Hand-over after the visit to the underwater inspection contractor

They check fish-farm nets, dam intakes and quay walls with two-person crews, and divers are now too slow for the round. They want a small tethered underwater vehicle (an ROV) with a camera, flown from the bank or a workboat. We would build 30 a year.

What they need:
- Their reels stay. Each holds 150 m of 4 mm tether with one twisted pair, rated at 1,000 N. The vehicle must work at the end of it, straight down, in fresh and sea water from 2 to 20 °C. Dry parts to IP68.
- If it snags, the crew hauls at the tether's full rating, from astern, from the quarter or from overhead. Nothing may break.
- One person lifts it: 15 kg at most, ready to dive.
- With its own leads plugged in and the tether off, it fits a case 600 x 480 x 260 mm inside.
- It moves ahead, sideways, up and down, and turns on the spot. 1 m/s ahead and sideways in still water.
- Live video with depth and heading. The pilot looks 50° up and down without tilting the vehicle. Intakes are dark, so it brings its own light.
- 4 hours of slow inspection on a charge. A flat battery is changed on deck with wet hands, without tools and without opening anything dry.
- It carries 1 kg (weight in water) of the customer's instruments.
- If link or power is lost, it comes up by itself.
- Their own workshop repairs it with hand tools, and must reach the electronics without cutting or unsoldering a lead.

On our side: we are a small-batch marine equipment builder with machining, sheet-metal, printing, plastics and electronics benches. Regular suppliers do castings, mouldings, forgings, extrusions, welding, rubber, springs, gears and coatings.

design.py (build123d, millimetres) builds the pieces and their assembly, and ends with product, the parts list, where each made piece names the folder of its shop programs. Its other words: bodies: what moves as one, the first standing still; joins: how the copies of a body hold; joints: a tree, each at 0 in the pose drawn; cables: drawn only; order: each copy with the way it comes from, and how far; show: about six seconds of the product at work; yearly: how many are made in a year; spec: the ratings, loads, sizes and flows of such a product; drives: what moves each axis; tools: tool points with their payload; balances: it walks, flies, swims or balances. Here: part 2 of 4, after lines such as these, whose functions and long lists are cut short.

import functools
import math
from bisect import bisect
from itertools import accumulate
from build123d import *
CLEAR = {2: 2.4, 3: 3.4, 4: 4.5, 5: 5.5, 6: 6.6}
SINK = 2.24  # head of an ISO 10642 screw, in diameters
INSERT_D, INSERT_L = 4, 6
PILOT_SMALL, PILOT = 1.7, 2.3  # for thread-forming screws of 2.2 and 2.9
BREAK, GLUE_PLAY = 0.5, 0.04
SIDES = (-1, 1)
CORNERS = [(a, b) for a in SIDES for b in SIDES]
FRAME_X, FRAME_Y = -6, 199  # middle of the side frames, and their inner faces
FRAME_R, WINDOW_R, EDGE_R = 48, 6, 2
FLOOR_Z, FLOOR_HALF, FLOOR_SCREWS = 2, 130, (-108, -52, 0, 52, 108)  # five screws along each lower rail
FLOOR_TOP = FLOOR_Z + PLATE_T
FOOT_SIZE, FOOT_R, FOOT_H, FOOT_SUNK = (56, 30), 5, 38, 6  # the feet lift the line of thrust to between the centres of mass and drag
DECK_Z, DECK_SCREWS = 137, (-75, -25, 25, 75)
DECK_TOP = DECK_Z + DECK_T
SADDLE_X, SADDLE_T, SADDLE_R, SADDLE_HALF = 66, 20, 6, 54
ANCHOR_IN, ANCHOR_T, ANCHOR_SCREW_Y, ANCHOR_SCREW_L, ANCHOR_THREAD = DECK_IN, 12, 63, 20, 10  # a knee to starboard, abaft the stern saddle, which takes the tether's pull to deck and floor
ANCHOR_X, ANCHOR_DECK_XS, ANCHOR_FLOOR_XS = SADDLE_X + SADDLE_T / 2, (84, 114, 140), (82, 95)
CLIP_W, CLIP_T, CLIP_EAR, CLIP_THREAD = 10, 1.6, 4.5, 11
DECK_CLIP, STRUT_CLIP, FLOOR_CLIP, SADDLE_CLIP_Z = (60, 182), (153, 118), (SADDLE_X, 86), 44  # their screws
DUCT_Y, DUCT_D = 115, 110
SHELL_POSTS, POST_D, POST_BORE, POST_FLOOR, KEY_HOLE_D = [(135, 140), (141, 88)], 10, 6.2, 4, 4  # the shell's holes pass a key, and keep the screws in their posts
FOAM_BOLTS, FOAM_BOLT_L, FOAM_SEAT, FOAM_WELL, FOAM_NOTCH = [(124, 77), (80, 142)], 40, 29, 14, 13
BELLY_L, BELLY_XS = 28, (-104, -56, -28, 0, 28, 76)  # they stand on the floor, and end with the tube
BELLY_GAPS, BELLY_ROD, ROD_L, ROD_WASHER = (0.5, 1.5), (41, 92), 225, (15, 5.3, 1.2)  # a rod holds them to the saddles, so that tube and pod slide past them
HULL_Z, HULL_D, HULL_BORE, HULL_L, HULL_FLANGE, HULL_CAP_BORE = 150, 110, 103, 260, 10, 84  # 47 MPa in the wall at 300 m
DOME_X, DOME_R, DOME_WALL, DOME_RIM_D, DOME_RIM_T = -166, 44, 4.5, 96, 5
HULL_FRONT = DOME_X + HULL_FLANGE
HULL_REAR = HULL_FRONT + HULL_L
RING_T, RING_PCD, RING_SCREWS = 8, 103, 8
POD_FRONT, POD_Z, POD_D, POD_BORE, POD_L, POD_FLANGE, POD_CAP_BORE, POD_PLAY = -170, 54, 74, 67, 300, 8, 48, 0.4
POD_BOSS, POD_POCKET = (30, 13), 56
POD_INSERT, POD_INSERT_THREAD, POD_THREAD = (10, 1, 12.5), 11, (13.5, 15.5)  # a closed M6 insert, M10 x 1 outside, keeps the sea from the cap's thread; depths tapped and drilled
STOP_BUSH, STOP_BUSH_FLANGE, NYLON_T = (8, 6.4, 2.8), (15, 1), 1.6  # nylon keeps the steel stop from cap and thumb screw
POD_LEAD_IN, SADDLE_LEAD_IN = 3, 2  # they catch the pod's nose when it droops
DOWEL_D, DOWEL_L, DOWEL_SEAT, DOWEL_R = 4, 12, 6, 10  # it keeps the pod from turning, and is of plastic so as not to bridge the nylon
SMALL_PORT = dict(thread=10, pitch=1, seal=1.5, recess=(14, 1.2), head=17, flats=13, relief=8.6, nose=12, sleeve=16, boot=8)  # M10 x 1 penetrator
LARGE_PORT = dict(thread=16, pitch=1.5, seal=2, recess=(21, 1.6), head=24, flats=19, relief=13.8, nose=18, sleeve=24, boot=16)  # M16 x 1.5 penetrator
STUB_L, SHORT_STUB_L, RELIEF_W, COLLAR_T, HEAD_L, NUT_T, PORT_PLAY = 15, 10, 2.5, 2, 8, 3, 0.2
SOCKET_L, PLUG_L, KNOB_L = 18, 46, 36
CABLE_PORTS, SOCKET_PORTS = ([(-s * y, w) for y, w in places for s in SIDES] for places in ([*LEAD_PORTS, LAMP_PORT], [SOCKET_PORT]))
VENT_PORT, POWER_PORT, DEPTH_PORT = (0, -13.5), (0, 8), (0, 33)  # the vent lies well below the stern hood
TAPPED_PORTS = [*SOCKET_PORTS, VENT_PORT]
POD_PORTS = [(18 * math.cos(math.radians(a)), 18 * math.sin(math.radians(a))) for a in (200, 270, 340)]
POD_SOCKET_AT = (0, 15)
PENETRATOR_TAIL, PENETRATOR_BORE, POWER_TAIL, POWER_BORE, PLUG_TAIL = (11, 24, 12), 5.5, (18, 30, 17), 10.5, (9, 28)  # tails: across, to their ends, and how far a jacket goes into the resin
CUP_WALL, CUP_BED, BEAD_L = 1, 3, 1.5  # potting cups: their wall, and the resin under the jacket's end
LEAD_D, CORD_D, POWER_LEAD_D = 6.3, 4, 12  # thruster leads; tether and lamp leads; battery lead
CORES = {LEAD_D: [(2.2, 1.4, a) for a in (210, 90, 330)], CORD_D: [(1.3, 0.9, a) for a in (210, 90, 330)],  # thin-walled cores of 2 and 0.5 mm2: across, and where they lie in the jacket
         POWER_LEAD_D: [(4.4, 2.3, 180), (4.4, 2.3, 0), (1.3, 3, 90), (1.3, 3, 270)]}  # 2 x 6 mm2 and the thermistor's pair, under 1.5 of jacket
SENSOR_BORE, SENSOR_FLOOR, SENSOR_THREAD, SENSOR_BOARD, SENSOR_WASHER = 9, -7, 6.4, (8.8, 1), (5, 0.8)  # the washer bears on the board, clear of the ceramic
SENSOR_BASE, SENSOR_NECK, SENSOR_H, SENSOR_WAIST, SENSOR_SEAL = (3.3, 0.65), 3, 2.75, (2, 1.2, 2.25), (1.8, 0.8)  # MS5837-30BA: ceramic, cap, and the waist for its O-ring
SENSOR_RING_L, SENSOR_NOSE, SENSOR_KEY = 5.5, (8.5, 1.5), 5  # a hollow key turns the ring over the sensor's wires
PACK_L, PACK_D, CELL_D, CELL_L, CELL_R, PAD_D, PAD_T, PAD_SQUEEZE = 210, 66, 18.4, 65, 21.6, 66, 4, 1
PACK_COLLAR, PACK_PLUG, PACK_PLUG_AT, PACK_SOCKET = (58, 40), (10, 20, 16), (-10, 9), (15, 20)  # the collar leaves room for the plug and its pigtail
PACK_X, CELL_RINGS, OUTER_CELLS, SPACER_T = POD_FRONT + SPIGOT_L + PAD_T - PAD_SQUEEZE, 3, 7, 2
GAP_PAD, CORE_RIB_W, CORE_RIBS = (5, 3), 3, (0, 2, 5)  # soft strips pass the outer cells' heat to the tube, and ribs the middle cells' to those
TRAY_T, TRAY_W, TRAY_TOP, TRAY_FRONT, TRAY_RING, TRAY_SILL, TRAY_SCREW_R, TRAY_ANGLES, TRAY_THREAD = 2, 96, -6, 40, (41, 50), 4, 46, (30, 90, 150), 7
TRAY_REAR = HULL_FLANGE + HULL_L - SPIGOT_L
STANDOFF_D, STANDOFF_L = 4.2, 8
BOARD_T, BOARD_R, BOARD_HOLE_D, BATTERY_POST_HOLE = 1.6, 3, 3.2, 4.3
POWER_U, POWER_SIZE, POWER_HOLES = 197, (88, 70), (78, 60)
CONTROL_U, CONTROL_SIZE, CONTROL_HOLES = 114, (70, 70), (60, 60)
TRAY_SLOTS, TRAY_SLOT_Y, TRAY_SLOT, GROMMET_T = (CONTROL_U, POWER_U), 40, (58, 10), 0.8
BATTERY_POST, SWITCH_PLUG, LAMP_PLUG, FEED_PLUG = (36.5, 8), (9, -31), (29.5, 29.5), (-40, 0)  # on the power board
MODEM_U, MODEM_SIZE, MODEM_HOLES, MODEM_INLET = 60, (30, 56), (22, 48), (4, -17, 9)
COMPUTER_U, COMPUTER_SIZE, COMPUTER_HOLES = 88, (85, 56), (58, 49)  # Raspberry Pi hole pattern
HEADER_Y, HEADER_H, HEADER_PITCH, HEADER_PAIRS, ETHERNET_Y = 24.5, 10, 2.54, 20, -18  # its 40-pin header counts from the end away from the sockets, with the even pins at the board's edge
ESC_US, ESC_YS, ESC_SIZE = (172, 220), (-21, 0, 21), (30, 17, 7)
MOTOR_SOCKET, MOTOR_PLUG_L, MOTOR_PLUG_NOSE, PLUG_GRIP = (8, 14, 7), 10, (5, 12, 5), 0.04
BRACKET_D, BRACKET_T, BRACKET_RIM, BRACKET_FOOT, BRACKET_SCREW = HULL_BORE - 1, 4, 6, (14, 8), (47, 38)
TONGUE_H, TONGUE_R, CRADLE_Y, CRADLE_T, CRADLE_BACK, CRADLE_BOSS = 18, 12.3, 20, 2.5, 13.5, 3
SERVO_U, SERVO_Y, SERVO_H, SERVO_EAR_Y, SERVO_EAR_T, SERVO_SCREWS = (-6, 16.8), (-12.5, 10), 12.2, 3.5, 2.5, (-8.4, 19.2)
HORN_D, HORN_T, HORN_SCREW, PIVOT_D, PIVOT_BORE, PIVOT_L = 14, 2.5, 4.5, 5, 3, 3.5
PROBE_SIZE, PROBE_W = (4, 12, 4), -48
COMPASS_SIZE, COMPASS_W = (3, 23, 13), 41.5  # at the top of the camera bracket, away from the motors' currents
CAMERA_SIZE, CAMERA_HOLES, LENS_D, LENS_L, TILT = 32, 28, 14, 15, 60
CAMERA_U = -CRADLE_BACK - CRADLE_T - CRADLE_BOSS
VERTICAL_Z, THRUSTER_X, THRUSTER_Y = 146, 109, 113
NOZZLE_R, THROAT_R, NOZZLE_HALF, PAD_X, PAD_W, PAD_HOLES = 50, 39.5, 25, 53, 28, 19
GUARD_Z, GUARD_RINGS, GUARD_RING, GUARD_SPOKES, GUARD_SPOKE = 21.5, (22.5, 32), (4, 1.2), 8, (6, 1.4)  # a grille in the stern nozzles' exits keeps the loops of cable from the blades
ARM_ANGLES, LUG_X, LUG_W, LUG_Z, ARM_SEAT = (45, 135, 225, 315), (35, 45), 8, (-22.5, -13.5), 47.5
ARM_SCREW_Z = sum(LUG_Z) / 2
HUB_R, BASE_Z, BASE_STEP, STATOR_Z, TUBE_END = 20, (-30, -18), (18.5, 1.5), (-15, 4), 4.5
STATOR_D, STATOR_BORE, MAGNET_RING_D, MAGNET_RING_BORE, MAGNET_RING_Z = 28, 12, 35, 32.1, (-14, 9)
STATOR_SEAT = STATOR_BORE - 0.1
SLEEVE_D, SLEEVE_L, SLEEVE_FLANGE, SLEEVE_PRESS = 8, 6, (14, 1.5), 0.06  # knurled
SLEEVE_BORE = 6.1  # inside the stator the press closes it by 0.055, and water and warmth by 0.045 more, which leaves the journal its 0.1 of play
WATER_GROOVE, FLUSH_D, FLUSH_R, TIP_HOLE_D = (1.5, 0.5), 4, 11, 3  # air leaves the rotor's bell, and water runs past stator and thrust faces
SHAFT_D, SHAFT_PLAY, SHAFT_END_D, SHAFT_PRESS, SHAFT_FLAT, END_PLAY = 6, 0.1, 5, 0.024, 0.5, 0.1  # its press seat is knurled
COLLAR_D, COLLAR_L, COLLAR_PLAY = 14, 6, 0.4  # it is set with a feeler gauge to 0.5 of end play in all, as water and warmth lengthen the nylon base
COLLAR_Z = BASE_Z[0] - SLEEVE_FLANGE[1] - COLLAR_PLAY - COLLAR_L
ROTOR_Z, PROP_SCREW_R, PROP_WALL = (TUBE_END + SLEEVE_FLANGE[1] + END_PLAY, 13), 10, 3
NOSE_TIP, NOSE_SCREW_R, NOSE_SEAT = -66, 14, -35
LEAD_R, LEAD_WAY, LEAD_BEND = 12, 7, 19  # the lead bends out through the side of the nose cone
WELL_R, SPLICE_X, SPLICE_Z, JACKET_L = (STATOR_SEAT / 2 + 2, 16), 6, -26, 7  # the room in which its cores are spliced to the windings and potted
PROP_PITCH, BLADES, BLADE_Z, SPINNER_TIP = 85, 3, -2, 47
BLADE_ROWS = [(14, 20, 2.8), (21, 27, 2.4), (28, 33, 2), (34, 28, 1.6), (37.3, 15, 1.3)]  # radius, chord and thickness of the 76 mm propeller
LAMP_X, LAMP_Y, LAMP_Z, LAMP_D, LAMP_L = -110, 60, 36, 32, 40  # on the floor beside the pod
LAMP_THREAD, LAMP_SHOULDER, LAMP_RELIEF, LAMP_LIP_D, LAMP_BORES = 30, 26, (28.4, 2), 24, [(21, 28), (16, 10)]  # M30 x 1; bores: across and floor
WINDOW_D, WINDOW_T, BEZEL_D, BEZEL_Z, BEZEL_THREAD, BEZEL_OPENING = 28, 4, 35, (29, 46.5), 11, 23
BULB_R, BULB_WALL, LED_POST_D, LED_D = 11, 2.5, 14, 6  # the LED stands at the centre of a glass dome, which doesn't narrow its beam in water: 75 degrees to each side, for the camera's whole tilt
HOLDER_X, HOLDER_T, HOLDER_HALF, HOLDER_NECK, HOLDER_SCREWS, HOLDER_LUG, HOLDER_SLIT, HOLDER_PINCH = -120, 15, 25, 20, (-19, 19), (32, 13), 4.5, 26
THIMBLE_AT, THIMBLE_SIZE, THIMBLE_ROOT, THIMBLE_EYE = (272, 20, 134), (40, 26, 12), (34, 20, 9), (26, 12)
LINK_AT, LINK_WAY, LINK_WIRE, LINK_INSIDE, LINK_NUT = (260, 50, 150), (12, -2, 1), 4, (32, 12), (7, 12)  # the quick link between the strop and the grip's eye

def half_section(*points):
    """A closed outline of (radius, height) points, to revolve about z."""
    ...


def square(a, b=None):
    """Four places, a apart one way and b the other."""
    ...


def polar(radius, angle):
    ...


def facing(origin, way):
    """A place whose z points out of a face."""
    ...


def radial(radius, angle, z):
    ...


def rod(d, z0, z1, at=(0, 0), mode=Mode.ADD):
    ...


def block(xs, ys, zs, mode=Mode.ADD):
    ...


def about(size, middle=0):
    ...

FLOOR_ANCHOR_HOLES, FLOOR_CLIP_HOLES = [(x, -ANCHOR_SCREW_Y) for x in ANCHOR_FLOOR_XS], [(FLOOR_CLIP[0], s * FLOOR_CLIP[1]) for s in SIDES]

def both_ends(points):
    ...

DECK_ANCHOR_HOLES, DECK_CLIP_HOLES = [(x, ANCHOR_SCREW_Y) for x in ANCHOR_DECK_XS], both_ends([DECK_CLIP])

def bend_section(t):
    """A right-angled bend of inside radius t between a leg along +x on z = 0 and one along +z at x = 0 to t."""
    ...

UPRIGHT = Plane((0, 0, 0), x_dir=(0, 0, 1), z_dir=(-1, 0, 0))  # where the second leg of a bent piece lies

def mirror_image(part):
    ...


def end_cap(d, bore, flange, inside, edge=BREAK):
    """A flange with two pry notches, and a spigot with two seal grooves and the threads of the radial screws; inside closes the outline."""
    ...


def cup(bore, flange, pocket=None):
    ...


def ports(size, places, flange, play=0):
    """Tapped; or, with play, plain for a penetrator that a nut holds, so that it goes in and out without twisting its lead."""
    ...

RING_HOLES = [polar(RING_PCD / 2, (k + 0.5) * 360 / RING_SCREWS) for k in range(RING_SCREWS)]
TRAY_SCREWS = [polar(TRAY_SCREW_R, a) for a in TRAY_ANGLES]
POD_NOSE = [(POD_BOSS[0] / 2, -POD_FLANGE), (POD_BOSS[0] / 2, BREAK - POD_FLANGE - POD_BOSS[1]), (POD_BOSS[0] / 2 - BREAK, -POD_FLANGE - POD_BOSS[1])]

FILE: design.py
def make_pod_front_cap():
    with BuildPart() as cap:
        add(end_cap(POD_D, POD_BORE, POD_FLANGE, POD_NOSE + cup(POD_CAP_BORE, POD_FLANGE + POD_BOSS[1], POD_POCKET), POD_LEAD_IN))
        with Locations((0, 0, -POD_FLANGE - POD_BOSS[1])):
            Hole(POD_INSERT[0] / 2, POD_THREAD[0])
            Hole((POD_INSERT[0] - POD_INSERT[1]) / 2, POD_THREAD[1])
        with Locations((0, -DOWEL_R, -POD_FLANGE - POD_BOSS[1])):
            Hole(DOWEL_D / 2, DOWEL_SEAT + 1)
    return cap.part


def make_pod_insert():
    with BuildPart() as insert:
        rod(POD_INSERT[0], 0, POD_INSERT[2])
        rod(6, 0, POD_INSERT_THREAD, mode=Mode.SUBTRACT)
    return insert.part


def make_stop_bush():
    """z = 0 is the face of the stop."""
    d, bore, length = STOP_BUSH
    with BuildPart() as bush:
        rod(d, -length, 0)
        rod(STOP_BUSH_FLANGE[0], 0, STOP_BUSH_FLANGE[1])
        Hole(bore / 2)
    return bush.part


def make_pod_rear_cap():
    with BuildPart() as cap:
        add(end_cap(POD_D, POD_BORE, POD_FLANGE, cup(POD_CAP_BORE, POD_FLANGE, POD_POCKET)))
        ports(SMALL_PORT, POD_PORTS, POD_FLANGE)
        ports(LARGE_PORT, [POD_SOCKET_AT], POD_FLANGE)
    return cap.part


RING_GAP = 0.1
RING_OUTSIDE = [(HULL_D / 2, RING_GAP), (HULL_D / 2, RING_T - BREAK), (HULL_D / 2 - BREAK, RING_T)]
RING_INSIDE = [(DOME_RIM_D / 2 + 0.2, RING_GAP), (DOME_RIM_D / 2 + 0.2, DOME_RIM_T), (DOME_R + BREAK, DOME_RIM_T), (DOME_R + BREAK, RING_T)]


def make_dome_ring():
    with BuildPart() as ring:
        revolve(half_section(*RING_OUTSIDE, *reversed(RING_INSIDE)), Axis.Z)
        with Locations(RING_HOLES):
            Hole(CLEAR[3] / 2)
    return ring.part


def make_dome():
    with BuildPart() as dome:
        Sphere(DOME_R)
        split(bisect_by=Plane.XY)
        rod(DOME_RIM_D, 0, DOME_RIM_T)
        Sphere(DOME_R - DOME_WALL, mode=Mode.SUBTRACT)
    return dome.part


def fitting_stub(size):
    """From a fitting's threaded end to the rim of its head; z = 0 bears on the cap, and the neck under it carries the seal."""
    r = size["thread"] / 2
    return [(r - 0.7 * size["pitch"], -STUB_L), (r, 0.7 * size["pitch"] - STUB_L), (r, 0), (size["head"] / 2, 0)]


def fitting_head(size, tail):
    """On from the rim of the head to the outer end."""
    head = [(size["head"] / 2, HEAD_L - BREAK), (size["head"] / 2 - BREAK, HEAD_L)]
    return head + ([(tail[0] / 2, HEAD_L), (tail[0] / 2, tail[1] - BREAK), (tail[0] / 2 - BREAK, tail[1])] if tail else [])


def cup_floor(tail):
    return tail[1] - tail[2] - CUP_BED


def fitting(size, tail, bore):
    outside, neck = fitting_stub(size) + fitting_head(size, tail), size["recess"][1]
    with BuildPart() as body:
        revolve(half_section((bore / 2, -STUB_L), *outside, (bore / 2, outside[-1][1])), Axis.Z)
        with BuildSketch(Plane.XY.offset(-neck)):
            Circle(size["thread"])
            Circle(size["relief"] / 2, mode=Mode.SUBTRACT)
        extrude(amount=-RELIEF_W, mode=Mode.SUBTRACT)
        with BuildSketch(Plane.XY.offset(COLLAR_T)):
            Circle(size["head"])
            RegularPolygon(size["flats"] / 2, 6, major_radius=False, mode=Mode.SUBTRACT)
        extrude(amount=HEAD_L - COLLAR_T, mode=Mode.SUBTRACT)
        if tail and bore:
            rod(tail[0] - 2 * CUP_WALL, cup_floor(tail), tail[1], mode=Mode.SUBTRACT)
    return body.part


def core_places(cable):
    """Each core's diameter, and its place."""
    return [(d, polar(radius, angle)) for d, radius, angle in CORES[cable]]


def make_potting(tail, bore, cable):
    """The resin in a penetrator. The jacket ends in the cup, and each core is cast in on its own, so that no water runs along inside the cable."""
    with BuildPart() as resin:
        rod(tail[0] - 2 * CUP_WALL - GLUE_PLAY, cup_floor(tail), tail[1])
        rod(bore - GLUE_PLAY, -STUB_L, tail[1])
        rod(bore + 1.5, -STUB_L - BEAD_L, -STUB_L)
        rod(cable, tail[1] - tail[2], tail[1], mode=Mode.SUBTRACT)
        for d, at in core_places(cable):
            with Locations(at):
                Hole(d / 2)
    return resin.part


def hexagon(size, z0, z1):
    with BuildSketch(Plane.XY.offset(z0)) as plan:
        RegularPolygon(size["flats"] / 2, 6, major_radius=False)
    extrude(plan.sketch, z1 - z0)


def make_port_nut(size):
    with BuildPart() as nut:
        hexagon(size, 0, NUT_T)
        Hole(size["thread"] / 2)
    return nut.part


def make_penetrator():
    return fitting(SMALL_PORT, PENETRATOR_TAIL, PENETRATOR_BORE)


def make_power_penetrator():
    return fitting(LARGE_PORT, POWER_TAIL, POWER_BORE)


def make_vent_plug():
    return fitting(SMALL_PORT, PLUG_TAIL, 0)


def bulkhead(size, d, length):
    """A bought fitting: stub, collar and hexagon, and a nose on them."""
    with BuildPart() as body:
        rod(size["thread"], -SHORT_STUB_L, 0)
        rod(size["head"], 0, COLLAR_T)
        hexagon(size, COLLAR_T, HEAD_L)
        rod(d, HEAD_L, length)
    return body.part


def make_relief_valve():
    return bulkhead(SMALL_PORT, SMALL_PORT["nose"], 3 * HEAD_L)


SENSOR_PORT, SENSOR_LEAD_IN = SENSOR_NECK + 0.2, 0.3
SENSOR_BOARD_Z = SENSOR_FLOOR - SENSOR_WASHER[1] - SENSOR_BOARD[1]


def make_sensor_plug():
    with BuildPart() as plug:
        add(fitting(LARGE_PORT, None, SENSOR_PORT))
        rod(SENSOR_BORE, -STUB_L, SENSOR_FLOOR, mode=Mode.SUBTRACT)
        rod(SMALL_PORT["thread"], -STUB_L, SENSOR_THREAD - STUB_L, mode=Mode.SUBTRACT)
        with Locations(facing((0, 0, SENSOR_FLOOR), (0, 0, -1))):
            CounterSinkHole(SENSOR_PORT / 2, SENSOR_PORT / 2 + SENSOR_LEAD_IN, 1, 90)
    return plug.part


def make_sensor_washer():
    with BuildPart() as washer:
        rod(SENSOR_BOARD[0], 0, SENSOR_WASHER[1])
        Hole(SENSOR_WASHER[0] / 2)
    return washer.part


SENSOR_RING_THREAD = SENSOR_RING_L - SENSOR_NOSE[1]
SENSOR_RING_OUTSIDE = [(SENSOR_NOSE[0] / 2, SENSOR_RING_L), (SENSOR_NOSE[0] / 2, SENSOR_RING_THREAD), (SMALL_PORT["thread"] / 2, SENSOR_RING_THREAD - BREAK), (SMALL_PORT["thread"] / 2, 0)]


def make_sensor_ring():
    with BuildPart() as ring:
        revolve(half_section((0, SENSOR_RING_L), *SENSOR_RING_OUTSIDE, (0, 0)), Axis.Z)
        with BuildSketch():
            RegularPolygon(SENSOR_KEY / 2, 6, major_radius=False)
        extrude(amount=SENSOR_RING_L, mode=Mode.SUBTRACT)
    return ring.part


def make_depth_sensor():
    """z = 0 is the face of its board."""
    waist, low, high = SENSOR_WAIST
    with BuildPart() as sensor:
        rod(SENSOR_BOARD[0], -SENSOR_BOARD[1], 0)
        block(about(SENSOR_BASE[0]), about(SENSOR_BASE[0]), (0, SENSOR_BASE[1]))
        for d, z0, z1 in ((SENSOR_NECK, SENSOR_BASE[1], low), (waist, low, high), (SENSOR_NECK, high, SENSOR_H)):
            rod(d, z0, z1)
    return sensor.part


def make_socket(size):
    """Also the body of the main switch."""
    return bulkhead(size, size["nose"], SOCKET_L)


def make_plug(size):
    r, nose = size["sleeve"] / 2, size["nose"] / 2
    with BuildPart() as plug:
        revolve(half_section((nose, HEAD_L + 1), (r, HEAD_L + 1), (r, 28), (r - 2, 30), (size["boot"] / 2, PLUG_L), (0, PLUG_L), (0, SOCKET_L), (nose, SOCKET_L)), Axis.Z)
    return plug.part


def make_switch_knob():
    with BuildPart() as knob:
        rod(SMALL_PORT["sleeve"], HEAD_L + 1, KNOB_L)
        fillet(knob.edges().group_by(Axis.Z)[-1], EDGE_R)
        with PolarLocations(SMALL_PORT["sleeve"] / 2, 8):
            rod(2, SOCKET_L + 2, KNOB_L, mode=Mode.SUBTRACT)
        rod(SMALL_PORT["nose"], HEAD_L + 1, SOCKET_L, mode=Mode.SUBTRACT)
    return knob.part


def make_pack_plug():
    with BuildPart() as plug:
        Box(PACK_PLUG[0] + PLUG_GRIP, *PACK_PLUG[1:], align=(Align.CENTER, Align.CENTER, Align.MIN))
    return plug.part


CELLS_L, CELL_ANGLES = CELL_RINGS * (CELL_L + SPACER_T), [k * 360 / OUTER_CELLS for k in range(OUTER_CELLS)]
CELL_OUT = CELL_R + CELL_D / 2


def make_gap_pad():
    """It lies along one file of outer cells, and the tube squeezes it by a tenth."""
    with BuildPart() as pad:
        block((CELL_OUT, CELL_OUT + GAP_PAD[1]), about(GAP_PAD[0]), (SPACER_T, CELLS_L))
    return pad.part


def make_battery_pack():
    """Three rings of eight 18650 cells between spacers, and at the rear the protection board, its socket and a collar."""
    with BuildPart() as pack:
        for z in (k * (CELL_L + SPACER_T) for k in range(CELL_RINGS)):
            rod(PACK_D, z, z + SPACER_T)
            for at in [(0, 0)] + [polar(CELL_R, a) for a in CELL_ANGLES]:
                rod(CELL_D, z + SPACER_T, z + SPACER_T + CELL_L, at)
        with Locations([Rot(0, 0, CELL_ANGLES[k]) for k in CORE_RIBS]):
            block((0, CELL_R), about(CORE_RIB_W), (SPACER_T, CELLS_L))
        with Locations([Rot(0, 0, a) for a in CELL_ANGLES]):  # a flat bed for a gap pad along each file of cells, through the spacers
            block((CELL_R, CELL_OUT + 1), about(GAP_PAD[0]), (SPACER_T, CELLS_L))
            block((CELL_OUT, PACK_D), about(GAP_PAD[0] + 2), (SPACER_T, CELLS_L), Mode.SUBTRACT)
        rod(PACK_D, CELLS_L, PACK_L + PACK_COLLAR[1])
        rod(PACK_COLLAR[0], PACK_L, PACK_L + PACK_COLLAR[1], mode=Mode.SUBTRACT)
        block(*(about(size + 2, at) for size, at in zip(PACK_PLUG, PACK_PLUG_AT)), (PACK_L, PACK_L + PACK_SOCKET[1]))
        block(*map(about, PACK_PLUG, PACK_PLUG_AT), [PACK_L + z for z in PACK_SOCKET], Mode.SUBTRACT)
    return pack.part


@functools.cache
def pack_pad_plan():
    with BuildSketch() as plan:
        Circle(PAD_D / 2)
        Circle(POD_POCKET / 2, mode=Mode.SUBTRACT)
    return plan.sketch


def make_pack_pad():
    with BuildPart() as pad:
        extrude(pack_pad_plan(), PAD_T)
    return pad.part


# ---------------------------------------------------------------- electronics and camera

BOARD_POSTS = [(u + x, y) for u, holes in ((POWER_U, POWER_HOLES), (CONTROL_U, CONTROL_HOLES), (MODEM_U, MODEM_HOLES)) for x, y in square(*holes)]
COMPUTER_POSTS = [(COMPUTER_U + x, y) for x, y in square(*COMPUTER_HOLES)]
BRACKET_SCREWS = [(BRACKET_SCREW[0], s * BRACKET_SCREW[1]) for s in SIDES]
TRAY_UNDER = TRAY_TOP - TRAY_T


@functools.cache
def tray_legs():
    """Shelf and ring of the tray, each from the outside of the bend along +x."""
    with BuildSketch() as shelf:
        with Locations((2 * TRAY_T, 0)):
            Rectangle(TRAY_REAR - TRAY_FRONT - 2 * TRAY_T, TRAY_W, align=(Align.MIN, Align.CENTER))
        for d, places in ((STANDOFF_D, BOARD_POSTS + COMPUTER_POSTS), (CLEAR[3], BRACKET_SCREWS)):
            with Locations([(TRAY_REAR - u, y) for u, y in places]):
                Circle(d / 2, mode=Mode.SUBTRACT)
        with Locations([(TRAY_REAR - u, s * TRAY_SLOT_Y) for u in TRAY_SLOTS for s in SIDES]):
            SlotOverall(*TRAY_SLOT, mode=Mode.SUBTRACT)
    with BuildSketch() as ring:
        with Locations((-TRAY_UNDER, 0)):
            Circle(TRAY_RING[1])
            Rectangle(2 * TRAY_RING[1], TRAY_W, mode=Mode.INTERSECT)
            with BuildSketch(mode=Mode.PRIVATE) as window:
                Circle(TRAY_RING[0])
                with Locations((TRAY_SILL, 0)):
                    Rectangle(TRAY_W, TRAY_W, align=(Align.MAX, Align.CENTER), mode=Mode.SUBTRACT)
                fillet(window.vertices(), BOARD_R)
            add(window.sketch, mode=Mode.SUBTRACT)
        with Locations([(w - TRAY_UNDER, y) for y, w in TRAY_SCREWS]):
            Circle(CLEAR[3] / 2, mode=Mode.SUBTRACT)
        with Locations((2 * TRAY_T, 0)):
            Rectangle(TRAY_W, 2 * TRAY_W, align=(Align.MAX, Align.CENTER), mode=Mode.SUBTRACT)
    return shelf.sketch, ring.sketch


def make_tray():
    shelf, ring = tray_legs()
    with BuildPart() as tray:
        extrude(shelf, TRAY_T, dir=(0, 0, 1))
        extrude(bend_section(TRAY_T), TRAY_W / 2, both=True)
        extrude(UPRIGHT * ring, TRAY_T, dir=(1, 0, 0))
    return tray.part


def make_grommet():
    """It lines a slot of the tray, whose underside is z = 0."""
    with BuildPart() as grommet:
        for grown, z0, z1, mode in ((0, 0, TRAY_T, Mode.ADD), (GROMMET_T, -GROMMET_T, 0, Mode.ADD), (2 * GROMMET_T, TRAY_T, TRAY_T + GROMMET_T, Mode.ADD),
                                    (-2 * GROMMET_T, -GROMMET_T, TRAY_T + GROMMET_T, Mode.SUBTRACT)):
            with BuildSketch(Plane.XY.offset(z0)):
                SlotOverall(*(size + grown for size in TRAY_SLOT))
            extrude(amount=z1 - z0, mode=mode)
    return grommet.part


def bare_board(size, holes, hole_d, offset=0):
    with BuildPart() as board:
        with BuildSketch():
            with Locations((offset, 0)):
                RectangleRounded(*size, BOARD_R)
            with Locations(square(*holes)):
                Circle(hole_d / 2, mode=Mode.SUBTRACT)
        extrude(amount=BOARD_T)
    return board.part


def make_power_board():
    with BuildPart() as board:
        add(bare_board(POWER_SIZE, POWER_HOLES, BOARD_HOLE_D))
        with Locations([(BATTERY_POST[0], s * BATTERY_POST[1]) for s in SIDES]):
            Hole(BATTERY_POST_HOLE / 2)
    return board.part


def make_control_board():
    return bare_board(CONTROL_SIZE, CONTROL_HOLES, BOARD_HOLE_D)


def make_modem():
    with BuildPart() as modem:
        add(bare_board(MODEM_SIZE, MODEM_HOLES, BOARD_HOLE_D))
        block(about(14), (-7, 7), (BOARD_T, 4))  # chip
        block(about(12), (14, 26), (BOARD_T, 11))  # line terminal
        block(about(12), (-26, -14), (BOARD_T, 9))  # Ethernet and supply socket
    return modem.part


def make_computer():
    with BuildPart() as computer:
        add(bare_board(COMPUTER_SIZE, COMPUTER_HOLES, 2.7, 10))
        block((-12, 3), about(15), (BOARD_T, 8))  # processor under its heat sink
        block((-25, 25), about(5, HEADER_Y), (BOARD_T, HEADER_H))  # pin header
        for y, width in ((ETHERNET_Y, 15), (-1, 13), (17, 15)):  # Ethernet and USB sockets
            block((35, 52), about(width, y), (BOARD_T, 15))
    return computer.part


MOTOR_SOCKET_Z = ESC_SIZE[2] + MOTOR_SOCKET[2] / 2


def make_speed_controller():
    with BuildPart() as esc:
        with BuildSketch():
            RectangleRounded(*ESC_SIZE[:2], EDGE_R)
        extrude(amount=ESC_SIZE[2])
        block((-MOTOR_SOCKET[0], 0), about(MOTOR_SOCKET[1]), about(MOTOR_SOCKET[2], MOTOR_SOCKET_Z))
        block((-MOTOR_PLUG_NOSE[0], 0), about(MOTOR_PLUG_NOSE[1]), about(MOTOR_PLUG_NOSE[2], MOTOR_SOCKET_Z), Mode.SUBTRACT)
    return esc.part


def make_motor_plug():
    """As it sits in its speed controller."""
    with BuildPart() as plug:
        block((0, MOTOR_PLUG_L), about(MOTOR_SOCKET[1]), about(MOTOR_SOCKET[2] - 1, MOTOR_SOCKET_Z))
        block((-MOTOR_PLUG_NOSE[0], 0), about(MOTOR_PLUG_NOSE[1] + PLUG_GRIP), about(MOTOR_PLUG_NOSE[2], MOTOR_SOCKET_Z))
    return plug.part


TONGUE_BACK = 0.4 - CRADLE_Y


def make_camera_bracket():
    """Its ring centres the tray in the tube, and its tongue holds the servo at the dome's centre."""
    with BuildPart() as bracket:
        with BuildSketch(Plane.YZ.offset(TRAY_FRONT)):
            Circle(BRACKET_D / 2)
            Circle(BRACKET_D / 2 - BRACKET_RIM, mode=Mode.SUBTRACT)
            Rectangle(BRACKET_D - BRACKET_RIM, TONGUE_H)
        extrude(amount=-BRACKET_T)
        with BuildSketch(Plane.XZ.offset(-SERVO_EAR_Y)):
            Circle(TONGUE_R)
            Rectangle(TRAY_FRONT, TONGUE_H, align=(Align.MIN, Align.CENTER))
        extrude(amount=SERVO_EAR_Y - TONGUE_BACK)
        block((SERVO_U[0] - 0.2, SERVO_U[1] + 0.2), (SERVO_Y[0] - 0.3, SERVO_EAR_Y), (-SERVO_H / 2 - 0.2, TONGUE_H), Mode.SUBTRACT)  # open above, so that the servo drops in with its lead
        block((SERVO_U[1], TRAY_FRONT - BRACKET_T), (SERVO_Y[0] - 0.3, SERVO_Y[0] + 5), (-3, TONGUE_H), Mode.SUBTRACT)  # way for the servo's lead
        with Locations([facing((u, SERVO_EAR_Y, 0), (0, 1, 0)) for u in SERVO_SCREWS]):
            Hole(PILOT_SMALL / 2, 8.5)
        with Locations(facing((0, TONGUE_BACK, 0), (0, -1, 0))):
            Hole(PILOT / 2, SERVO_Y[0] - TONGUE_BACK)
        for u, y in BRACKET_SCREWS:
            block((TRAY_FRONT, TRAY_FRONT + BRACKET_FOOT[0]), about(BRACKET_FOOT[1], y), (TRAY_TOP, TRAY_TOP + BRACKET_FOOT[1] + 1))
            rod(PILOT, TRAY_TOP, TONGUE_H, (u, y), Mode.SUBTRACT)
    return bracket.part


def make_pivot_bush():
    with BuildPart() as bush:
        rod(PIVOT_D, 0, PIVOT_L)
        Hole(PIVOT_BORE / 2)
    return bush.part


def make_leak_probe():
    with BuildPart() as probe:
        Box(*PROBE_SIZE, align=(Align.MIN, Align.CENTER, Align.CENTER))
    return probe.part


def make_compass():
    with BuildPart() as compass:
        Box(*COMPASS_SIZE, align=(Align.MIN, Align.CENTER, Align.CENTER))
    return compass.part


def make_servo():
    with BuildPart() as servo:
        block(SERVO_U, SERVO_Y, about(SERVO_H))
        block((SERVO_SCREWS[0] - 2.3, SERVO_SCREWS[1] + 2.3), (SERVO_EAR_Y, SERVO_EAR_Y + SERVO_EAR_T), about(SERVO_H))
        with BuildSketch(Plane.XZ.offset(-SERVO_Y[1])):
            Circle(SERVO_H / 2 - 0.2)
        extrude(amount=-5)
        with Locations([facing((u, SERVO_EAR_Y, 0), (0, 1, 0)) for u in SERVO_SCREWS]):
            Hole(CLEAR[2] / 2)
    return servo.part


def make_servo_horn():
    with BuildPart() as horn:
        with BuildSketch(Plane.XZ.offset(-CRADLE_Y)):
            Circle(HORN_D / 2)
            with GridLocations(2 * HORN_SCREW, 0, 2, 1):
                Circle(1, mode=Mode.SUBTRACT)
        extrude(amount=HORN_T)
        with BuildSketch(Plane.XZ.offset(-CRADLE_Y)):
            Circle(2.5)
        extrude(amount=CRADLE_Y - SERVO_Y[1] - 5)
    return horn.part

def make_camera_cradle():
    back, front = -CRADLE_BACK, -CRADLE_BACK - CRADLE_T
    with BuildPart() as cradle:
        with BuildSketch(Plane.YZ.offset(back)):
            RectangleRounded(2 * (CRADLE_Y + CRADLE_T), CAMERA_SIZE + 2, BOARD_R)
        extrude(amount=-CRADLE_T)
        for side in SIDES:
            with BuildSketch(Plane.XZ.offset(-side * CRADLE_Y)):
                Circle(HORN_D / 2 + 1)
                Rectangle(CRADLE_BACK, HORN_D + 2, align=(Align.MAX, Align.CENTER))
                if side > 0:
                    with GridLocations(2 * HORN_SCREW, 0, 2, 1):
                        Circle(CLEAR[2] / 2, mode=Mode.SUBTRACT)
                else:
                    Circle(PIVOT_D / 2 + 0.15, mode=Mode.SUBTRACT)
            extrude(amount=-side * CRADLE_T)
        with BuildSketch(Plane.YZ.offset(front)):
            with Locations(square(CAMERA_HOLES)):
                Circle(2.5)
        extrude(amount=-CRADLE_BOSS)
        with Locations([facing((back, y, w), (1, 0, 0)) for y, w in square(CAMERA_HOLES)]):
            Hole(PILOT_SMALL / 2, CRADLE_T + CRADLE_BOSS)
    return cradle.part


def make_camera():
    with BuildPart() as camera:
        with BuildSketch():
            RectangleRounded(CAMERA_SIZE, CAMERA_SIZE, EDGE_R)
            with Locations(square(CAMERA_HOLES)):
                Circle(CLEAR[2] / 2, mode=Mode.SUBTRACT)
        extrude(amount=BOARD_T)
        block(about(LENS_D + 2), about(LENS_D + 2), (BOARD_T, 6))
        rod(LENS_D, 6, BOARD_T + LENS_L)
        rod(LENS_D - 4, LENS_L, BOARD_T + LENS_L, mode=Mode.SUBTRACT)
    return camera.part


# ---------------------------------------------------------------- thruster

PAD_PLACES = [facing((PAD_X, y, z), (1, 0, 0)) for y, z in square(PAD_HOLES)]
ARM_PLACES = [radial(ARM_SEAT, a, ARM_SCREW_Z) for a in ARM_ANGLES]
NOSE_SCREWS = [(0, s * NOSE_SCREW_R) for s in SIDES]
PROP_SCREWS = [(s * PROP_SCREW_R, 0) for s in SIDES]
FLUSH_HOLES = [polar(FLUSH_R, a) for a in (60, 120, 240, 300)]
MOTOR_CORE_D, MOTOR_CORES = CORES[LEAD_D][0][0], [(LEAD_R - y, x) for _, (x, y) in core_places(LEAD_D)]


@functools.cache
def make_nozzle():
    with BuildPart() as nozzle:
        with BuildSketch(Plane.XZ):
            with BuildLine():
                Spline((NOZZLE_R, -20), (47, -NOZZLE_HALF), (THROAT_R, -11), tangents=((0, -1), (0, 1)))
                Polyline((THROAT_R, -11), (THROAT_R, 8), (THROAT_R + 1.5, NOZZLE_HALF), (THROAT_R + 3.5, NOZZLE_HALF))
                Spline((NOZZLE_R, -20), (48.5, -13), (44.5, 0), (THROAT_R + 3.5, NOZZLE_HALF), tangents=((0, 1), (0, 1)))
            make_face()
        revolve(axis=Axis.Z)
        with BuildSketch(Plane.YZ.offset(PAD_X)):
            RectangleRounded(PAD_W, PAD_W, (PAD_W - PAD_HOLES) / 2)
        extrude(amount=THROAT_R + 1.5 - PAD_X)
        with Locations(PAD_PLACES):
            Hole(INSERT_D / 2, INSERT_L + 3)
        with PolarLocations(0, len(ARM_ANGLES), ARM_ANGLES[0]):
            block(LUG_X, about(LUG_W + 0.4), (-NOZZLE_HALF - 1, LUG_Z[1]), Mode.SUBTRACT)
        with Locations([radial(NOZZLE_R, a, ARM_SCREW_Z) for a in ARM_ANGLES]):
            CounterBoreHole(CLEAR[3] / 2, POST_BORE / 2, NOZZLE_R - ARM_SEAT, LUG_W)
    return nozzle.part


def make_stern_nozzle():
    """Its exit, which faces the loops of cable, has a grille of rounded rings and spokes with 8 mm between the rings."""
    with BuildPart() as spoke:
        with BuildSketch(Plane.YZ.offset(GUARD_RINGS[0])):
            with Locations((0, GUARD_Z)):
                SlotOverall(*GUARD_SPOKE, rotation=90)
        extrude(amount=THROAT_R + 2.5 - GUARD_RINGS[0])
    with BuildPart() as nozzle:
        add(make_nozzle())
        with PolarLocations(0, GUARD_SPOKES):
            add(spoke.part)
        with BuildSketch(Plane.XZ):
            with Locations([(r, GUARD_Z) for r in GUARD_RINGS]):
                SlotOverall(*GUARD_RING, rotation=90)
        revolve(axis=Axis.Z)
    return nozzle.part


def splice_room(play=0):
    """The well under the stator, the chamber for the three splices, and the lead's way in."""
    with BuildPart() as room:
        rod(2 * WELL_R[1] - play, SPLICE_Z, STATOR_Z[0])
        rod(2 * WELL_R[0] + play, SPLICE_Z, STATOR_Z[0], mode=Mode.SUBTRACT)
        block((-HUB_R, SPLICE_X + play / 2), about(2 * HUB_R), (SPLICE_Z, BASE_Z[1]), Mode.SUBTRACT)
        rod(LEAD_WAY - play, BASE_Z[0], SPLICE_Z, (LEAD_R, 0))
    return room.part


def make_motor_potting():
    """The resin that closes the lead's jacket, holds it, and covers the splices up to the stator's own epoxy."""
    with BuildPart() as resin:
        add(splice_room(GLUE_PLAY))
        rod(LEAD_D, BASE_Z[0], BASE_Z[0] + JACKET_L, (LEAD_R, 0), Mode.SUBTRACT)
        with Locations(MOTOR_CORES):
            Hole(MOTOR_CORE_D / 2)
    return resin.part


def make_motor_base():
    front, back = BASE_Z
    with BuildPart() as arm:
        for x, z in ((HUB_R - 2, front + 7), (LUG_X[0] + 1, ARM_SCREW_Z)):
            with BuildSketch(Plane.YZ.offset(x)):
                with Locations((0, z)):
                    SlotOverall(LUG_Z[1] - LUG_Z[0] - 0.5, 4.5, rotation=90)
        loft()
        block(LUG_X, about(LUG_W), LUG_Z)
    with BuildPart() as base:
        tube, lip = STATOR_SEAT / 2, MAGNET_RING_D / 2 - 0.3
        revolve(half_section((SHAFT_D / 2 + 0.7, front), (BASE_STEP[0], front), (BASE_STEP[0], front + BASE_STEP[1]), (HUB_R, front + BASE_STEP[1]), (HUB_R, back),
                             (lip, back), (lip, STATOR_Z[0]), (tube, STATOR_Z[0]), (tube, TUBE_END - BREAK), (tube - BREAK, TUBE_END), (SHAFT_D / 2 + 0.7, TUBE_END)), Axis.Z)
        Hole(SLEEVE_D / 2)
        with PolarLocations(0, len(ARM_ANGLES), ARM_ANGLES[0]):
            add(arm.part)
        with Locations([radial(LUG_X[1], a, ARM_SCREW_Z) for a in ARM_ANGLES]):
            Hole(PILOT / 2, 8.5)
        with Locations([(*p, front) for p in NOSE_SCREWS]):
            Hole(PILOT / 2, 10)
        add(splice_room(), mode=Mode.SUBTRACT)
    return base.part


def make_nose_cone():
    rim = BASE_Z[0] + BASE_STEP[1]
    with BuildPart() as nose:
        with BuildSketch(Plane.XZ):
            with BuildLine():
                Polyline((0, NOSE_TIP), (0, rim), (HUB_R, rim), (HUB_R, NOSE_SEAT - 3))
                Spline((HUB_R, NOSE_SEAT - 3), (13, NOSE_TIP + 9), (0, NOSE_TIP), tangents=((0, -1), (-1, 0)))
            make_face()
        revolve(axis=Axis.Z)
        rod(2 * BASE_STEP[0] + 0.4, BASE_Z[0], rim, mode=Mode.SUBTRACT)
        rod(COLLAR_D + 1.5, COLLAR_Z - 2.7, rim, mode=Mode.SUBTRACT)
        rod(TIP_HOLE_D, NOSE_TIP, rim, mode=Mode.SUBTRACT)
        with BuildSketch(Plane.XZ):  # an open slot for the lead, through which the collar's room floods
            with Locations((LEAD_R + LEAD_BEND, BASE_Z[0])):
                Circle(LEAD_BEND + LEAD_WAY / 2)
            with Locations((0, BASE_Z[0])):
                Rectangle(LEAD_R, 2 * COLLAR_L, align=(Align.MIN, Align.CENTER))
        extrude(amount=LEAD_WAY / 2, both=True, mode=Mode.SUBTRACT)
        with Locations([facing((*p, NOSE_TIP), (0, 0, -1)) for p in NOSE_SCREWS]):
            CounterBoreHole(CLEAR[3] / 2, POST_BORE / 2, NOSE_SEAT - NOSE_TIP)
    return nose.part


@functools.cache
def make_right_propeller():
    wall = ROTOR_Z[1] + PROP_WALL
    with BuildPart() as blade:
        for r, chord, thickness in BLADE_ROWS:
            with BuildSketch(Plane.YZ.offset(r)):
                with Locations((0, BLADE_Z)):
                    SlotOverall(chord, thickness, rotation=math.degrees(math.atan2(PROP_PITCH, 2 * math.pi * r)))
        loft()
    with BuildPart() as prop:
        with BuildSketch(Plane.XZ):
            with BuildLine():
                Polyline((0, SPINNER_TIP), (0, BASE_Z[1] + 1.5), (HUB_R, BASE_Z[1] + 1.5), (HUB_R, wall))
                Spline((HUB_R, wall), (11, SPINNER_TIP - 9), (0, SPINNER_TIP), tangents=((0, 1), (-1, 0.3)))
            make_face()
            with BuildLine():
                Polyline((0, SPINNER_TIP - 3), (0, wall), (HUB_R - 2, wall))
                Spline((HUB_R - 2, wall), (9, SPINNER_TIP - 10), (0, SPINNER_TIP - 3), tangents=((0, 1), (-1, 0.3)))
            make_face(mode=Mode.SUBTRACT)
        revolve(axis=Axis.Z)
        with PolarLocations(0, BLADES, 30):
            add(blade.part)
        rod(MAGNET_RING_D + 0.4, BASE_Z[1], ROTOR_Z[1], mode=Mode.SUBTRACT)
        rod(SHAFT_D + 1, ROTOR_Z[1], wall, mode=Mode.SUBTRACT)
        for at in FLUSH_HOLES:
            rod(FLUSH_D + 0.5, ROTOR_Z[1], wall, at, Mode.SUBTRACT)
        rod(TIP_HOLE_D, wall, SPINNER_TIP, mode=Mode.SUBTRACT)
        with Locations([(*p, SPINNER_TIP) for p in PROP_SCREWS]):
            CounterBoreHole(CLEAR[3] / 2, POST_BORE / 2, SPINNER_TIP - wall)
    return prop.part


def make_left_propeller():
    return mirror_image(make_right_propeller())


def make_stator():
    with BuildPart() as stator:
        rod(STATOR_D, *STATOR_Z)
        with PolarLocations(0, 9, 20):
            block((STATOR_D / 2 - 5, STATOR_D / 2), about(1.5), STATOR_Z, Mode.SUBTRACT)
        Hole(STATOR_BORE / 2)
    return stator.part


def make_magnet_ring():
    with BuildPart() as ring:
        rod(MAGNET_RING_D, *MAGNET_RING_Z)
        Hole(MAGNET_RING_BORE / 2)
        with PolarLocations(0, 12):
            block((STATOR_D / 2 + 0.4, MAGNET_RING_BORE / 2 + 0.2), about(6), (STATOR_Z[0] + 2, STATOR_Z[1] - 2))
    return ring.part


ROTOR_SPIGOT_R = MAGNET_RING_BORE / 2 - 0.05
ROTOR_OUTSIDE = [(ROTOR_SPIGOT_R - BREAK, ROTOR_Z[0]), (ROTOR_SPIGOT_R, ROTOR_Z[0] + BREAK), (ROTOR_SPIGOT_R, MAGNET_RING_Z[1]), (MAGNET_RING_D / 2, MAGNET_RING_Z[1]), (MAGNET_RING_D / 2, ROTOR_Z[1])]


def make_rotor_base():
    with BuildPart() as base:
        revolve(half_section((SHAFT_END_D / 2, ROTOR_Z[0]), *ROTOR_OUTSIDE, (SHAFT_END_D / 2, ROTOR_Z[1])), Axis.Z)
        for d, places in ((3, PROP_SCREWS), (FLUSH_D, FLUSH_HOLES)):
            with Locations(places):
                Hole(d / 2)
    return base.part


JOURNAL_R, SHAFT_END_R, SHAFT_TAIL = (SHAFT_D - SHAFT_PLAY) / 2, (SHAFT_END_D + SHAFT_PRESS) / 2, COLLAR_Z - 1
SHAFT_OUTSIDE = [(SHAFT_END_R - BREAK, ROTOR_Z[1]), (SHAFT_END_R, ROTOR_Z[1] - 2 * BREAK), (SHAFT_END_R, ROTOR_Z[0]), (JOURNAL_R, ROTOR_Z[0]), (JOURNAL_R, SHAFT_TAIL + BREAK), (JOURNAL_R - BREAK, SHAFT_TAIL)]
SET_SCREW_Z, FLAT_W = COLLAR_Z + COLLAR_L / 2, 4


def make_shaft():
    with BuildPart() as shaft:
        revolve(half_section((0, ROTOR_Z[1]), *SHAFT_OUTSIDE, (0, SHAFT_TAIL)), Axis.Z)
        block((JOURNAL_R - SHAFT_FLAT, SHAFT_D), about(SHAFT_D), about(FLAT_W, SET_SCREW_Z), Mode.SUBTRACT)
    return shaft.part


def make_collar():
    with BuildPart() as collar:
        rod(COLLAR_D, 0, COLLAR_L)
        chamfer(collar.edges().filter_by(GeomType.CIRCLE), BREAK)
        Hole(SHAFT_D / 2)
        with Locations(radial(COLLAR_D / 2, 0, COLLAR_L / 2)):
            Hole(3 / 2, COLLAR_D / 2)
    return collar.part


SLEEVE_R = (SLEEVE_D + SLEEVE_PRESS) / 2
SLEEVE_OUTSIDE = [(SLEEVE_R - 0.2, -SLEEVE_L), (SLEEVE_R, BREAK - SLEEVE_L), (SLEEVE_R, 0), (SLEEVE_FLANGE[0] / 2, 0), (SLEEVE_FLANGE[0] / 2, SLEEVE_FLANGE[1])]


def make_sleeve():
    with BuildPart() as sleeve:
        revolve(half_section((SLEEVE_BORE / 2, -SLEEVE_L), *SLEEVE_OUTSIDE, (SLEEVE_BORE / 2, SLEEVE_FLANGE[1])), Axis.Z)
        with PolarLocations(0, 2, 0, 180):
            block(about(2 * SLEEVE_FLANGE[0]), about(WATER_GROOVE[0]), (SLEEVE_FLANGE[1] - WATER_GROOVE[1], SLEEVE_FLANGE[1]), Mode.SUBTRACT)
    return sleeve.part


# ---------------------------------------------------------------- lamp

LAMP_SEAL_Z = LAMP_L - SMALL_PORT["recess"][1]
LAMP_OUTSIDE = [(LAMP_LIP_D / 2, LAMP_L), (LAMP_LIP_D / 2, LAMP_SEAL_Z), (LAMP_THREAD / 2 - BREAK, LAMP_SEAL_Z), (LAMP_THREAD / 2, LAMP_SEAL_Z - BREAK),
                (LAMP_THREAD / 2, LAMP_SHOULDER), (LAMP_D / 2, LAMP_SHOULDER), (LAMP_D / 2, BREAK), (LAMP_D / 2 - BREAK, 0)]


def make_lamp_body():
    with BuildPart() as body:
        revolve(half_section((0, LAMP_L), *LAMP_OUTSIDE, (0, 0)), Axis.Z)
        with BuildSketch(Plane.XY.offset(LAMP_SHOULDER)):
            Circle(LAMP_D)
            Circle(LAMP_RELIEF[0] / 2, mode=Mode.SUBTRACT)
        extrude(amount=LAMP_RELIEF[1], mode=Mode.SUBTRACT)
        for d, floor in LAMP_BORES:
            rod(d, floor, LAMP_L, mode=Mode.SUBTRACT)
        with Locations(facing((0, 0, 0), (0, 0, -1))):
            CounterBoreHole(SMALL_PORT["thread"] / 2, SMALL_PORT["recess"][0] / 2, SMALL_PORT["recess"][1])
    return body.part


BEZEL_OUTSIDE = [(BEZEL_D / 2 - BREAK, BEZEL_Z[0]), (BEZEL_D / 2, BEZEL_Z[0] + BREAK), (BEZEL_D / 2, BEZEL_Z[1] - 1), (BEZEL_D / 2 - 1, BEZEL_Z[1])]
BEZEL_BORE = LAMP_THREAD - 1


def make_lamp_bezel():
    with BuildPart() as bezel:
        revolve(half_section((BEZEL_OPENING / 2, BEZEL_Z[0]), *BEZEL_OUTSIDE, (BEZEL_OPENING / 2, BEZEL_Z[1])), Axis.Z)
        rod(BEZEL_BORE, BEZEL_Z[0], LAMP_L + WINDOW_T, mode=Mode.SUBTRACT)
        rod(LAMP_THREAD, BEZEL_Z[0], BEZEL_Z[0] + BEZEL_THREAD, mode=Mode.SUBTRACT)
    return bezel.part


LED_Z = LAMP_L + WINDOW_T


def make_lamp_window():
    with BuildPart() as window:
        with Locations((0, 0, LED_Z)):
            Sphere(BULB_R)
            split(bisect_by=Plane.XY.offset(LED_Z))
            Sphere(BULB_R - BULB_WALL, mode=Mode.SUBTRACT)
        with BuildSketch(Plane.XY.offset(LAMP_L)):
            Circle(WINDOW_D / 2)
            Circle(BULB_R - BULB_WALL, mode=Mode.SUBTRACT)
        extrude(amount=WINDOW_T)
    return window.part


def make_led_module():
    """Driver, seat, heat post and emitter."""
    d, seat = LAMP_BORES[0]
    with BuildPart() as led:
        rod(LED_POST_D, seat - 8, LED_Z - 1)
        rod(d - 0.4, seat, seat + 3)
        rod(LED_D, seat, LED_Z)
    return led.part


def make_tether_link():
    """x runs along it."""
    with BuildPart() as link:
        with BuildLine() as wire:
            half, r = (LINK_INSIDE[0] - LINK_INSIDE[1]) / 2, (LINK_INSIDE[1] + LINK_WIRE) / 2
            for s in SIDES:
                Line((-half, s * r), (half, s * r))
                ThreePointArc((s * half, -r), (s * (half + r), 0), (s * half, r))
        with BuildSketch(Plane.YZ.offset(-half)):
            with Locations((-r, 0)):
                Circle(LINK_WIRE / 2)
        sweep(path=wire.wire())
        with BuildSketch(Plane.YZ):
            with Locations((r, 0)):
                RegularPolygon(LINK_NUT[0] / 2, 6, major_radius=False, rotation=30)
        extrude(amount=LINK_NUT[1] / 2, both=True)
    return link.part


def make_thimble():
    with BuildPart() as thimble:
        with BuildSketch(Plane.XZ):
            SlotOverall(*THIMBLE_SIZE[:2], rotation=90)
            SlotOverall(*THIMBLE_EYE, rotation=90, mode=Mode.SUBTRACT)
        extrude(amount=THIMBLE_SIZE[2] / 2, both=True)
        fillet(thimble.edges().filter_by(Plane.XZ), 1)
        with BuildSketch(Plane.XZ):  # groove for two turns of the tether
            Rectangle(2 * THIMBLE_SIZE[0], 2 * THIMBLE_SIZE[0])
            SlotOverall(*THIMBLE_ROOT[:2], rotation=90, mode=Mode.SUBTRACT)
        extrude(amount=THIMBLE_ROOT[2] / 2, both=True, mode=Mode.SUBTRACT)
    return thimble.part


# ---------------------------------------------------------------- standard parts

def key_socket(d, top, depth):
    with BuildSketch(Plane.XY.offset(top)) as socket:
        RegularPolygon(d / 2, 6, major_radius=False)
    extrude(socket.sketch, -depth, mode=Mode.SUBTRACT)


def shank(d, length):
    return [(0, -length), (0.4 * d, -length), (d / 2, 0.1 * d - length)]


def make_cap_screw(d, length):
    head = {2: 3.8, 2.5: 4.5, 3: 5.5, 4: 7}[d]
    with BuildPart() as screw:
        revolve(half_section(*shank(d, length), (d / 2, 0), (head / 2, 0), (head / 2, 0.9 * d), (head / 2 - 0.1 * d, d), (0, d)), Axis.Z)
        key_socket(0.8 * d, d, 0.55 * d)
    return screw.part


def make_button_screw(d, length):
    with BuildPart() as screw:
        revolve(half_section(*shank(d, length), (d / 2, 0), (0.95 * d, 0), (0.95 * d, 0.08 * d), (0.75 * d, 0.35 * d), (0.4 * d, 0.55 * d), (0, 0.55 * d)), Axis.Z)
        key_socket(0.6 * d, 0.55 * d, 0.35 * d)
    return screw.part


def make_countersunk_screw(d, length):
    with BuildPart() as screw:
        revolve(half_section(*shank(d, length), (d / 2, (1 - SINK) * d / 2), (SINK * d / 2, 0), (0, 0)), Axis.Z)
        key_socket(0.6 * d, 0, 0.4 * d)
    return screw.part


def make_tapping_screw(d, length):
    with BuildPart() as screw:
        revolve(half_section((0, -length), (0.1 * d, -length), (d / 2, 0.8 * d - length), (d / 2, 0), (0.95 * d, 0), (0.95 * d, 0.48 * d), (0.62 * d, 0.83 * d), (0, 0.83 * d)), Axis.Z)
        with PolarLocations(0, 2, 0, 180):
            block(about(d), about(d / 4), (0.4 * d, d), Mode.SUBTRACT)
    return screw.part


def make_set_screw(d, length):
    with BuildPart() as screw:
        revolve(half_section(*shank(d, length), (d / 2, 0), (0, 0)), Axis.Z)
        key_socket(d / 2, 0, d / 2)
    return screw.part


THUMB_L, WAVE_T, WASHER_T = 16, 0.5, 1


def make_thumb_screw():
    with BuildPart() as screw:
        revolve(half_section(*shank(6, THUMB_L), (3, 0), (6, 0), (6, 10), (12, 10), (12, 15), (0, 15)), Axis.Z)
    return screw.part


def make_bush(d, bore, z0, z1):
    """Inserts, standoffs and washers."""
    with BuildPart() as bush:
        rod(d, z0, z1)
        Hole(bore / 2)
    return bush.part


def make_rod_nut():
    """ISO 4032 M5."""
    with BuildPart() as nut:
        with BuildSketch():
            RegularPolygon(4, 6, major_radius=False)
        extrude(amount=4.7)
        Hole(5 / 2)
    return nut.part


def make_float_rod():
    with BuildPart() as stud:
        rod(5, -ROD_L, 0)
    return stud.part


def make_dowel():
    with BuildPart() as dowel:
        rod(DOWEL_D, 0, DOWEL_L)
        chamfer(dowel.edges().filter_by(GeomType.CIRCLE), 0.4)
    return dowel.part


def clip_eye(bore):
    return 0, bore / 2 + CLIP_T + CLIP_EAR, -bore / 2 - CLIP_T


def make_cable_clip(bore):
    """It hangs under z = 0 by a screw at the origin; the cable runs along x."""
    with BuildPart() as clip:
        block(about(CLIP_W), (-CLIP_W / 2, clip_eye(bore)[1]), (-2 * CLIP_T, 0))
        for d, mode in ((bore + 2 * CLIP_T, Mode.ADD), (bore, Mode.SUBTRACT)):
            with Locations(clip_eye(bore)):
                Cylinder(d / 2, CLIP_W, rotation=(0, 90, 0), mode=mode)
        Hole(CLEAR[4] / 2)
    return clip.part


def make_o_ring(bore, cord):
    with BuildPart() as ring:
        Torus((bore + cord) / 2, cord / 2)
    return ring.part


# ---------------------------------------------------------------- places

def aft_face(x, z):
    """An end cap whose spigot points forward, with its y up."""
    return Plane((x, 0, z), x_dir=(0, -1, 0), z_dir=(-1, 0, 0)).location


def fore_face(x, z):
    return Plane((x, 0, z), x_dir=(0, 1, 0), z_dir=(1, 0, 0)).location


def clip_at(screw, wall, reach):
    """A clip on a face: wall points into the face, and reach from the screw to the cable."""
    return Plane(screw, x_dir=Vector(reach).cross(Vector(wall)), z_dir=wall).location


UP, DOWN, FORE, AFT, PORT, STARBOARD = (0, 0, 1), (0, 0, -1), (-1, 0, 0), (1, 0, 0), (0, -1, 0), (0, 1, 0)
FLIP = Rot(180, 0, 0)
HALF_TURNS = [Rot(0, 0, 180), Rot(0, 0, 0)]  # port, starboard
THRUSTERS = ([Plane((a * THRUSTER_X, b * THRUSTER_Y, FLOOR_TOP + FOOT_H + PAD_X), x_dir=DOWN, z_dir=(1, -a * b, 0)).location for a, b in CORNERS]
             + [Plane((0, s * DUCT_Y, VERTICAL_Z), x_dir=(0, s, 0), z_dir=UP).location for s in SIDES])
MOTORS = [t * Rot(0, 0, turn) for t, turn in zip(THRUSTERS, (-90, 90, -90, 90, 180, 180))]  # turned in their nozzles, so that each lead leaves toward its first clip
THRUSTER_NAMES = ["port bow", "starboard bow", "port stern", "starboard stern", "port vertical", "starboard vertical"]
RIGHT_HANDED, LEFT_HANDED = (0, 2, 4), (1, 3, 5)  # port and starboard turn opposite ways, so that their torques leave no pitch
LAMPS = [facing((LAMP_X, s * LAMP_Y, LAMP_Z), (-1, 0, 0)) for s in SIDES]
HOLDERS = [Plane((HOLDER_X + s * HOLDER_T / 2, s * LAMP_Y, LAMP_Z), x_dir=DOWN, z_dir=(-s, 0, 0)).location for s in SIDES]
INSIDE = Pos(DOME_X, 0, HULL_Z)
DOME_AT = aft_face(DOME_X, HULL_Z)
CAMERA_AT = aft_face(DOME_X + CAMERA_U, HULL_Z)
HULL_CAPS = [fore_face(HULL_FRONT, HULL_Z), aft_face(HULL_REAR, HULL_Z)]
POD_CAPS = [fore_face(POD_FRONT, POD_Z), aft_face(POD_FRONT + POD_L, POD_Z)]
HULL_SMALL = [HULL_CAPS[1] * Pos(*p, -HULL_FLANGE) * FLIP for p in CABLE_PORTS + TAPPED_PORTS]
HULL_LARGE = [HULL_CAPS[1] * Pos(*p, -HULL_FLANGE) * FLIP for p in (POWER_PORT, DEPTH_PORT)]
POD_SMALL = [POD_CAPS[1] * Pos(*p, -POD_FLANGE) * FLIP for p in POD_PORTS]
POD_LARGE = POD_CAPS[1] * Pos(*POD_SOCKET_AT, -POD_FLANGE) * FLIP
LEAD_ENTRIES, CORD_ENTRIES, (SWITCH_AT, TETHER_AT, VENT_AT) = HULL_SMALL[:6], HULL_SMALL[6:8] + [lamp * FLIP for lamp in LAMPS], HULL_SMALL[8:]
SENSOR_AT = HULL_LARGE[1] * Pos(0, 0, SENSOR_FLOOR - SENSOR_WASHER[1])
PACK_AT = fore_face(PACK_X, POD_Z)
ESC_PLACES = [(ESC_US[row], ESC_YS[file]) for row, file in ((1, 0), (1, 2), (0, 0), (0, 2), (1, 1), (0, 1))]  # in the order of the thrusters
ESCS = [INSIDE * Pos(*p, TRAY_UNDER) * FLIP for p in ESC_PLACES]
BOARD_W = TRAY_UNDER + STANDOFF_L
COMPUTER_W = TRAY_TOP - STANDOFF_L
FLOATS = [turn * Pos(0, 0, DECK_TOP) for turn in HALF_TURNS]
FLOAT_BOLTS = [turn * Pos(x, y, DECK_TOP + FOAM_SEAT) for turn in HALF_TURNS for x, y in both_ends(FOAM_BOLTS)]
CLIPS = {
    "Small clip": [clip_at((-SADDLE_X, s * SADDLE_HALF, SADDLE_CLIP_Z), (0, -s, 0), DOWN) for s in SIDES],
    "Large clip": [clip_at((*p, FLOOR_TOP), DOWN, (0, -s, 0)) for p, s in zip(FLOOR_CLIP_HOLES, SIDES)],
    "Twin clip": [clip_at((FRAME_X + STRUT_CLIP[0], s * FRAME_Y, STRUT_CLIP[1]), (0, s, 0), DOWN) for s in SIDES],
    "Lead clip": [*(clip_at((FRAME_X - STRUT_CLIP[0], s * FRAME_Y, STRUT_CLIP[1]), (0, s, 0), UP) for s in SIDES),
                  *(clip_at((a * DECK_CLIP[0], b * DECK_CLIP[1], DECK_Z), UP, (0, b, 0)) for a, b in CORNERS)],
}
ANCHOR_AT = Pos(0, ANCHOR_IN + ANCHOR_T, 0) * Rot(90, 0, 0)
ANCHOR_BOLTS = [*(Pos(*p, DECK_TOP) for p in DECK_ANCHOR_HOLES), *(Pos(x, ANCHOR_SCREW_Y, FLOOR_Z) * FLIP for x in ANCHOR_FLOOR_XS)]
ROD_ENDS = [facing((a * (BELLY_XS[-1] + BELLY_L), b * BELLY_ROD[0], BELLY_ROD[1]), (a, 0, 0)) for a, b in CORNERS]
STERN, UNGUARDED = (2, 3), (0, 1, 4, 5)  # thrusters with and without a grille
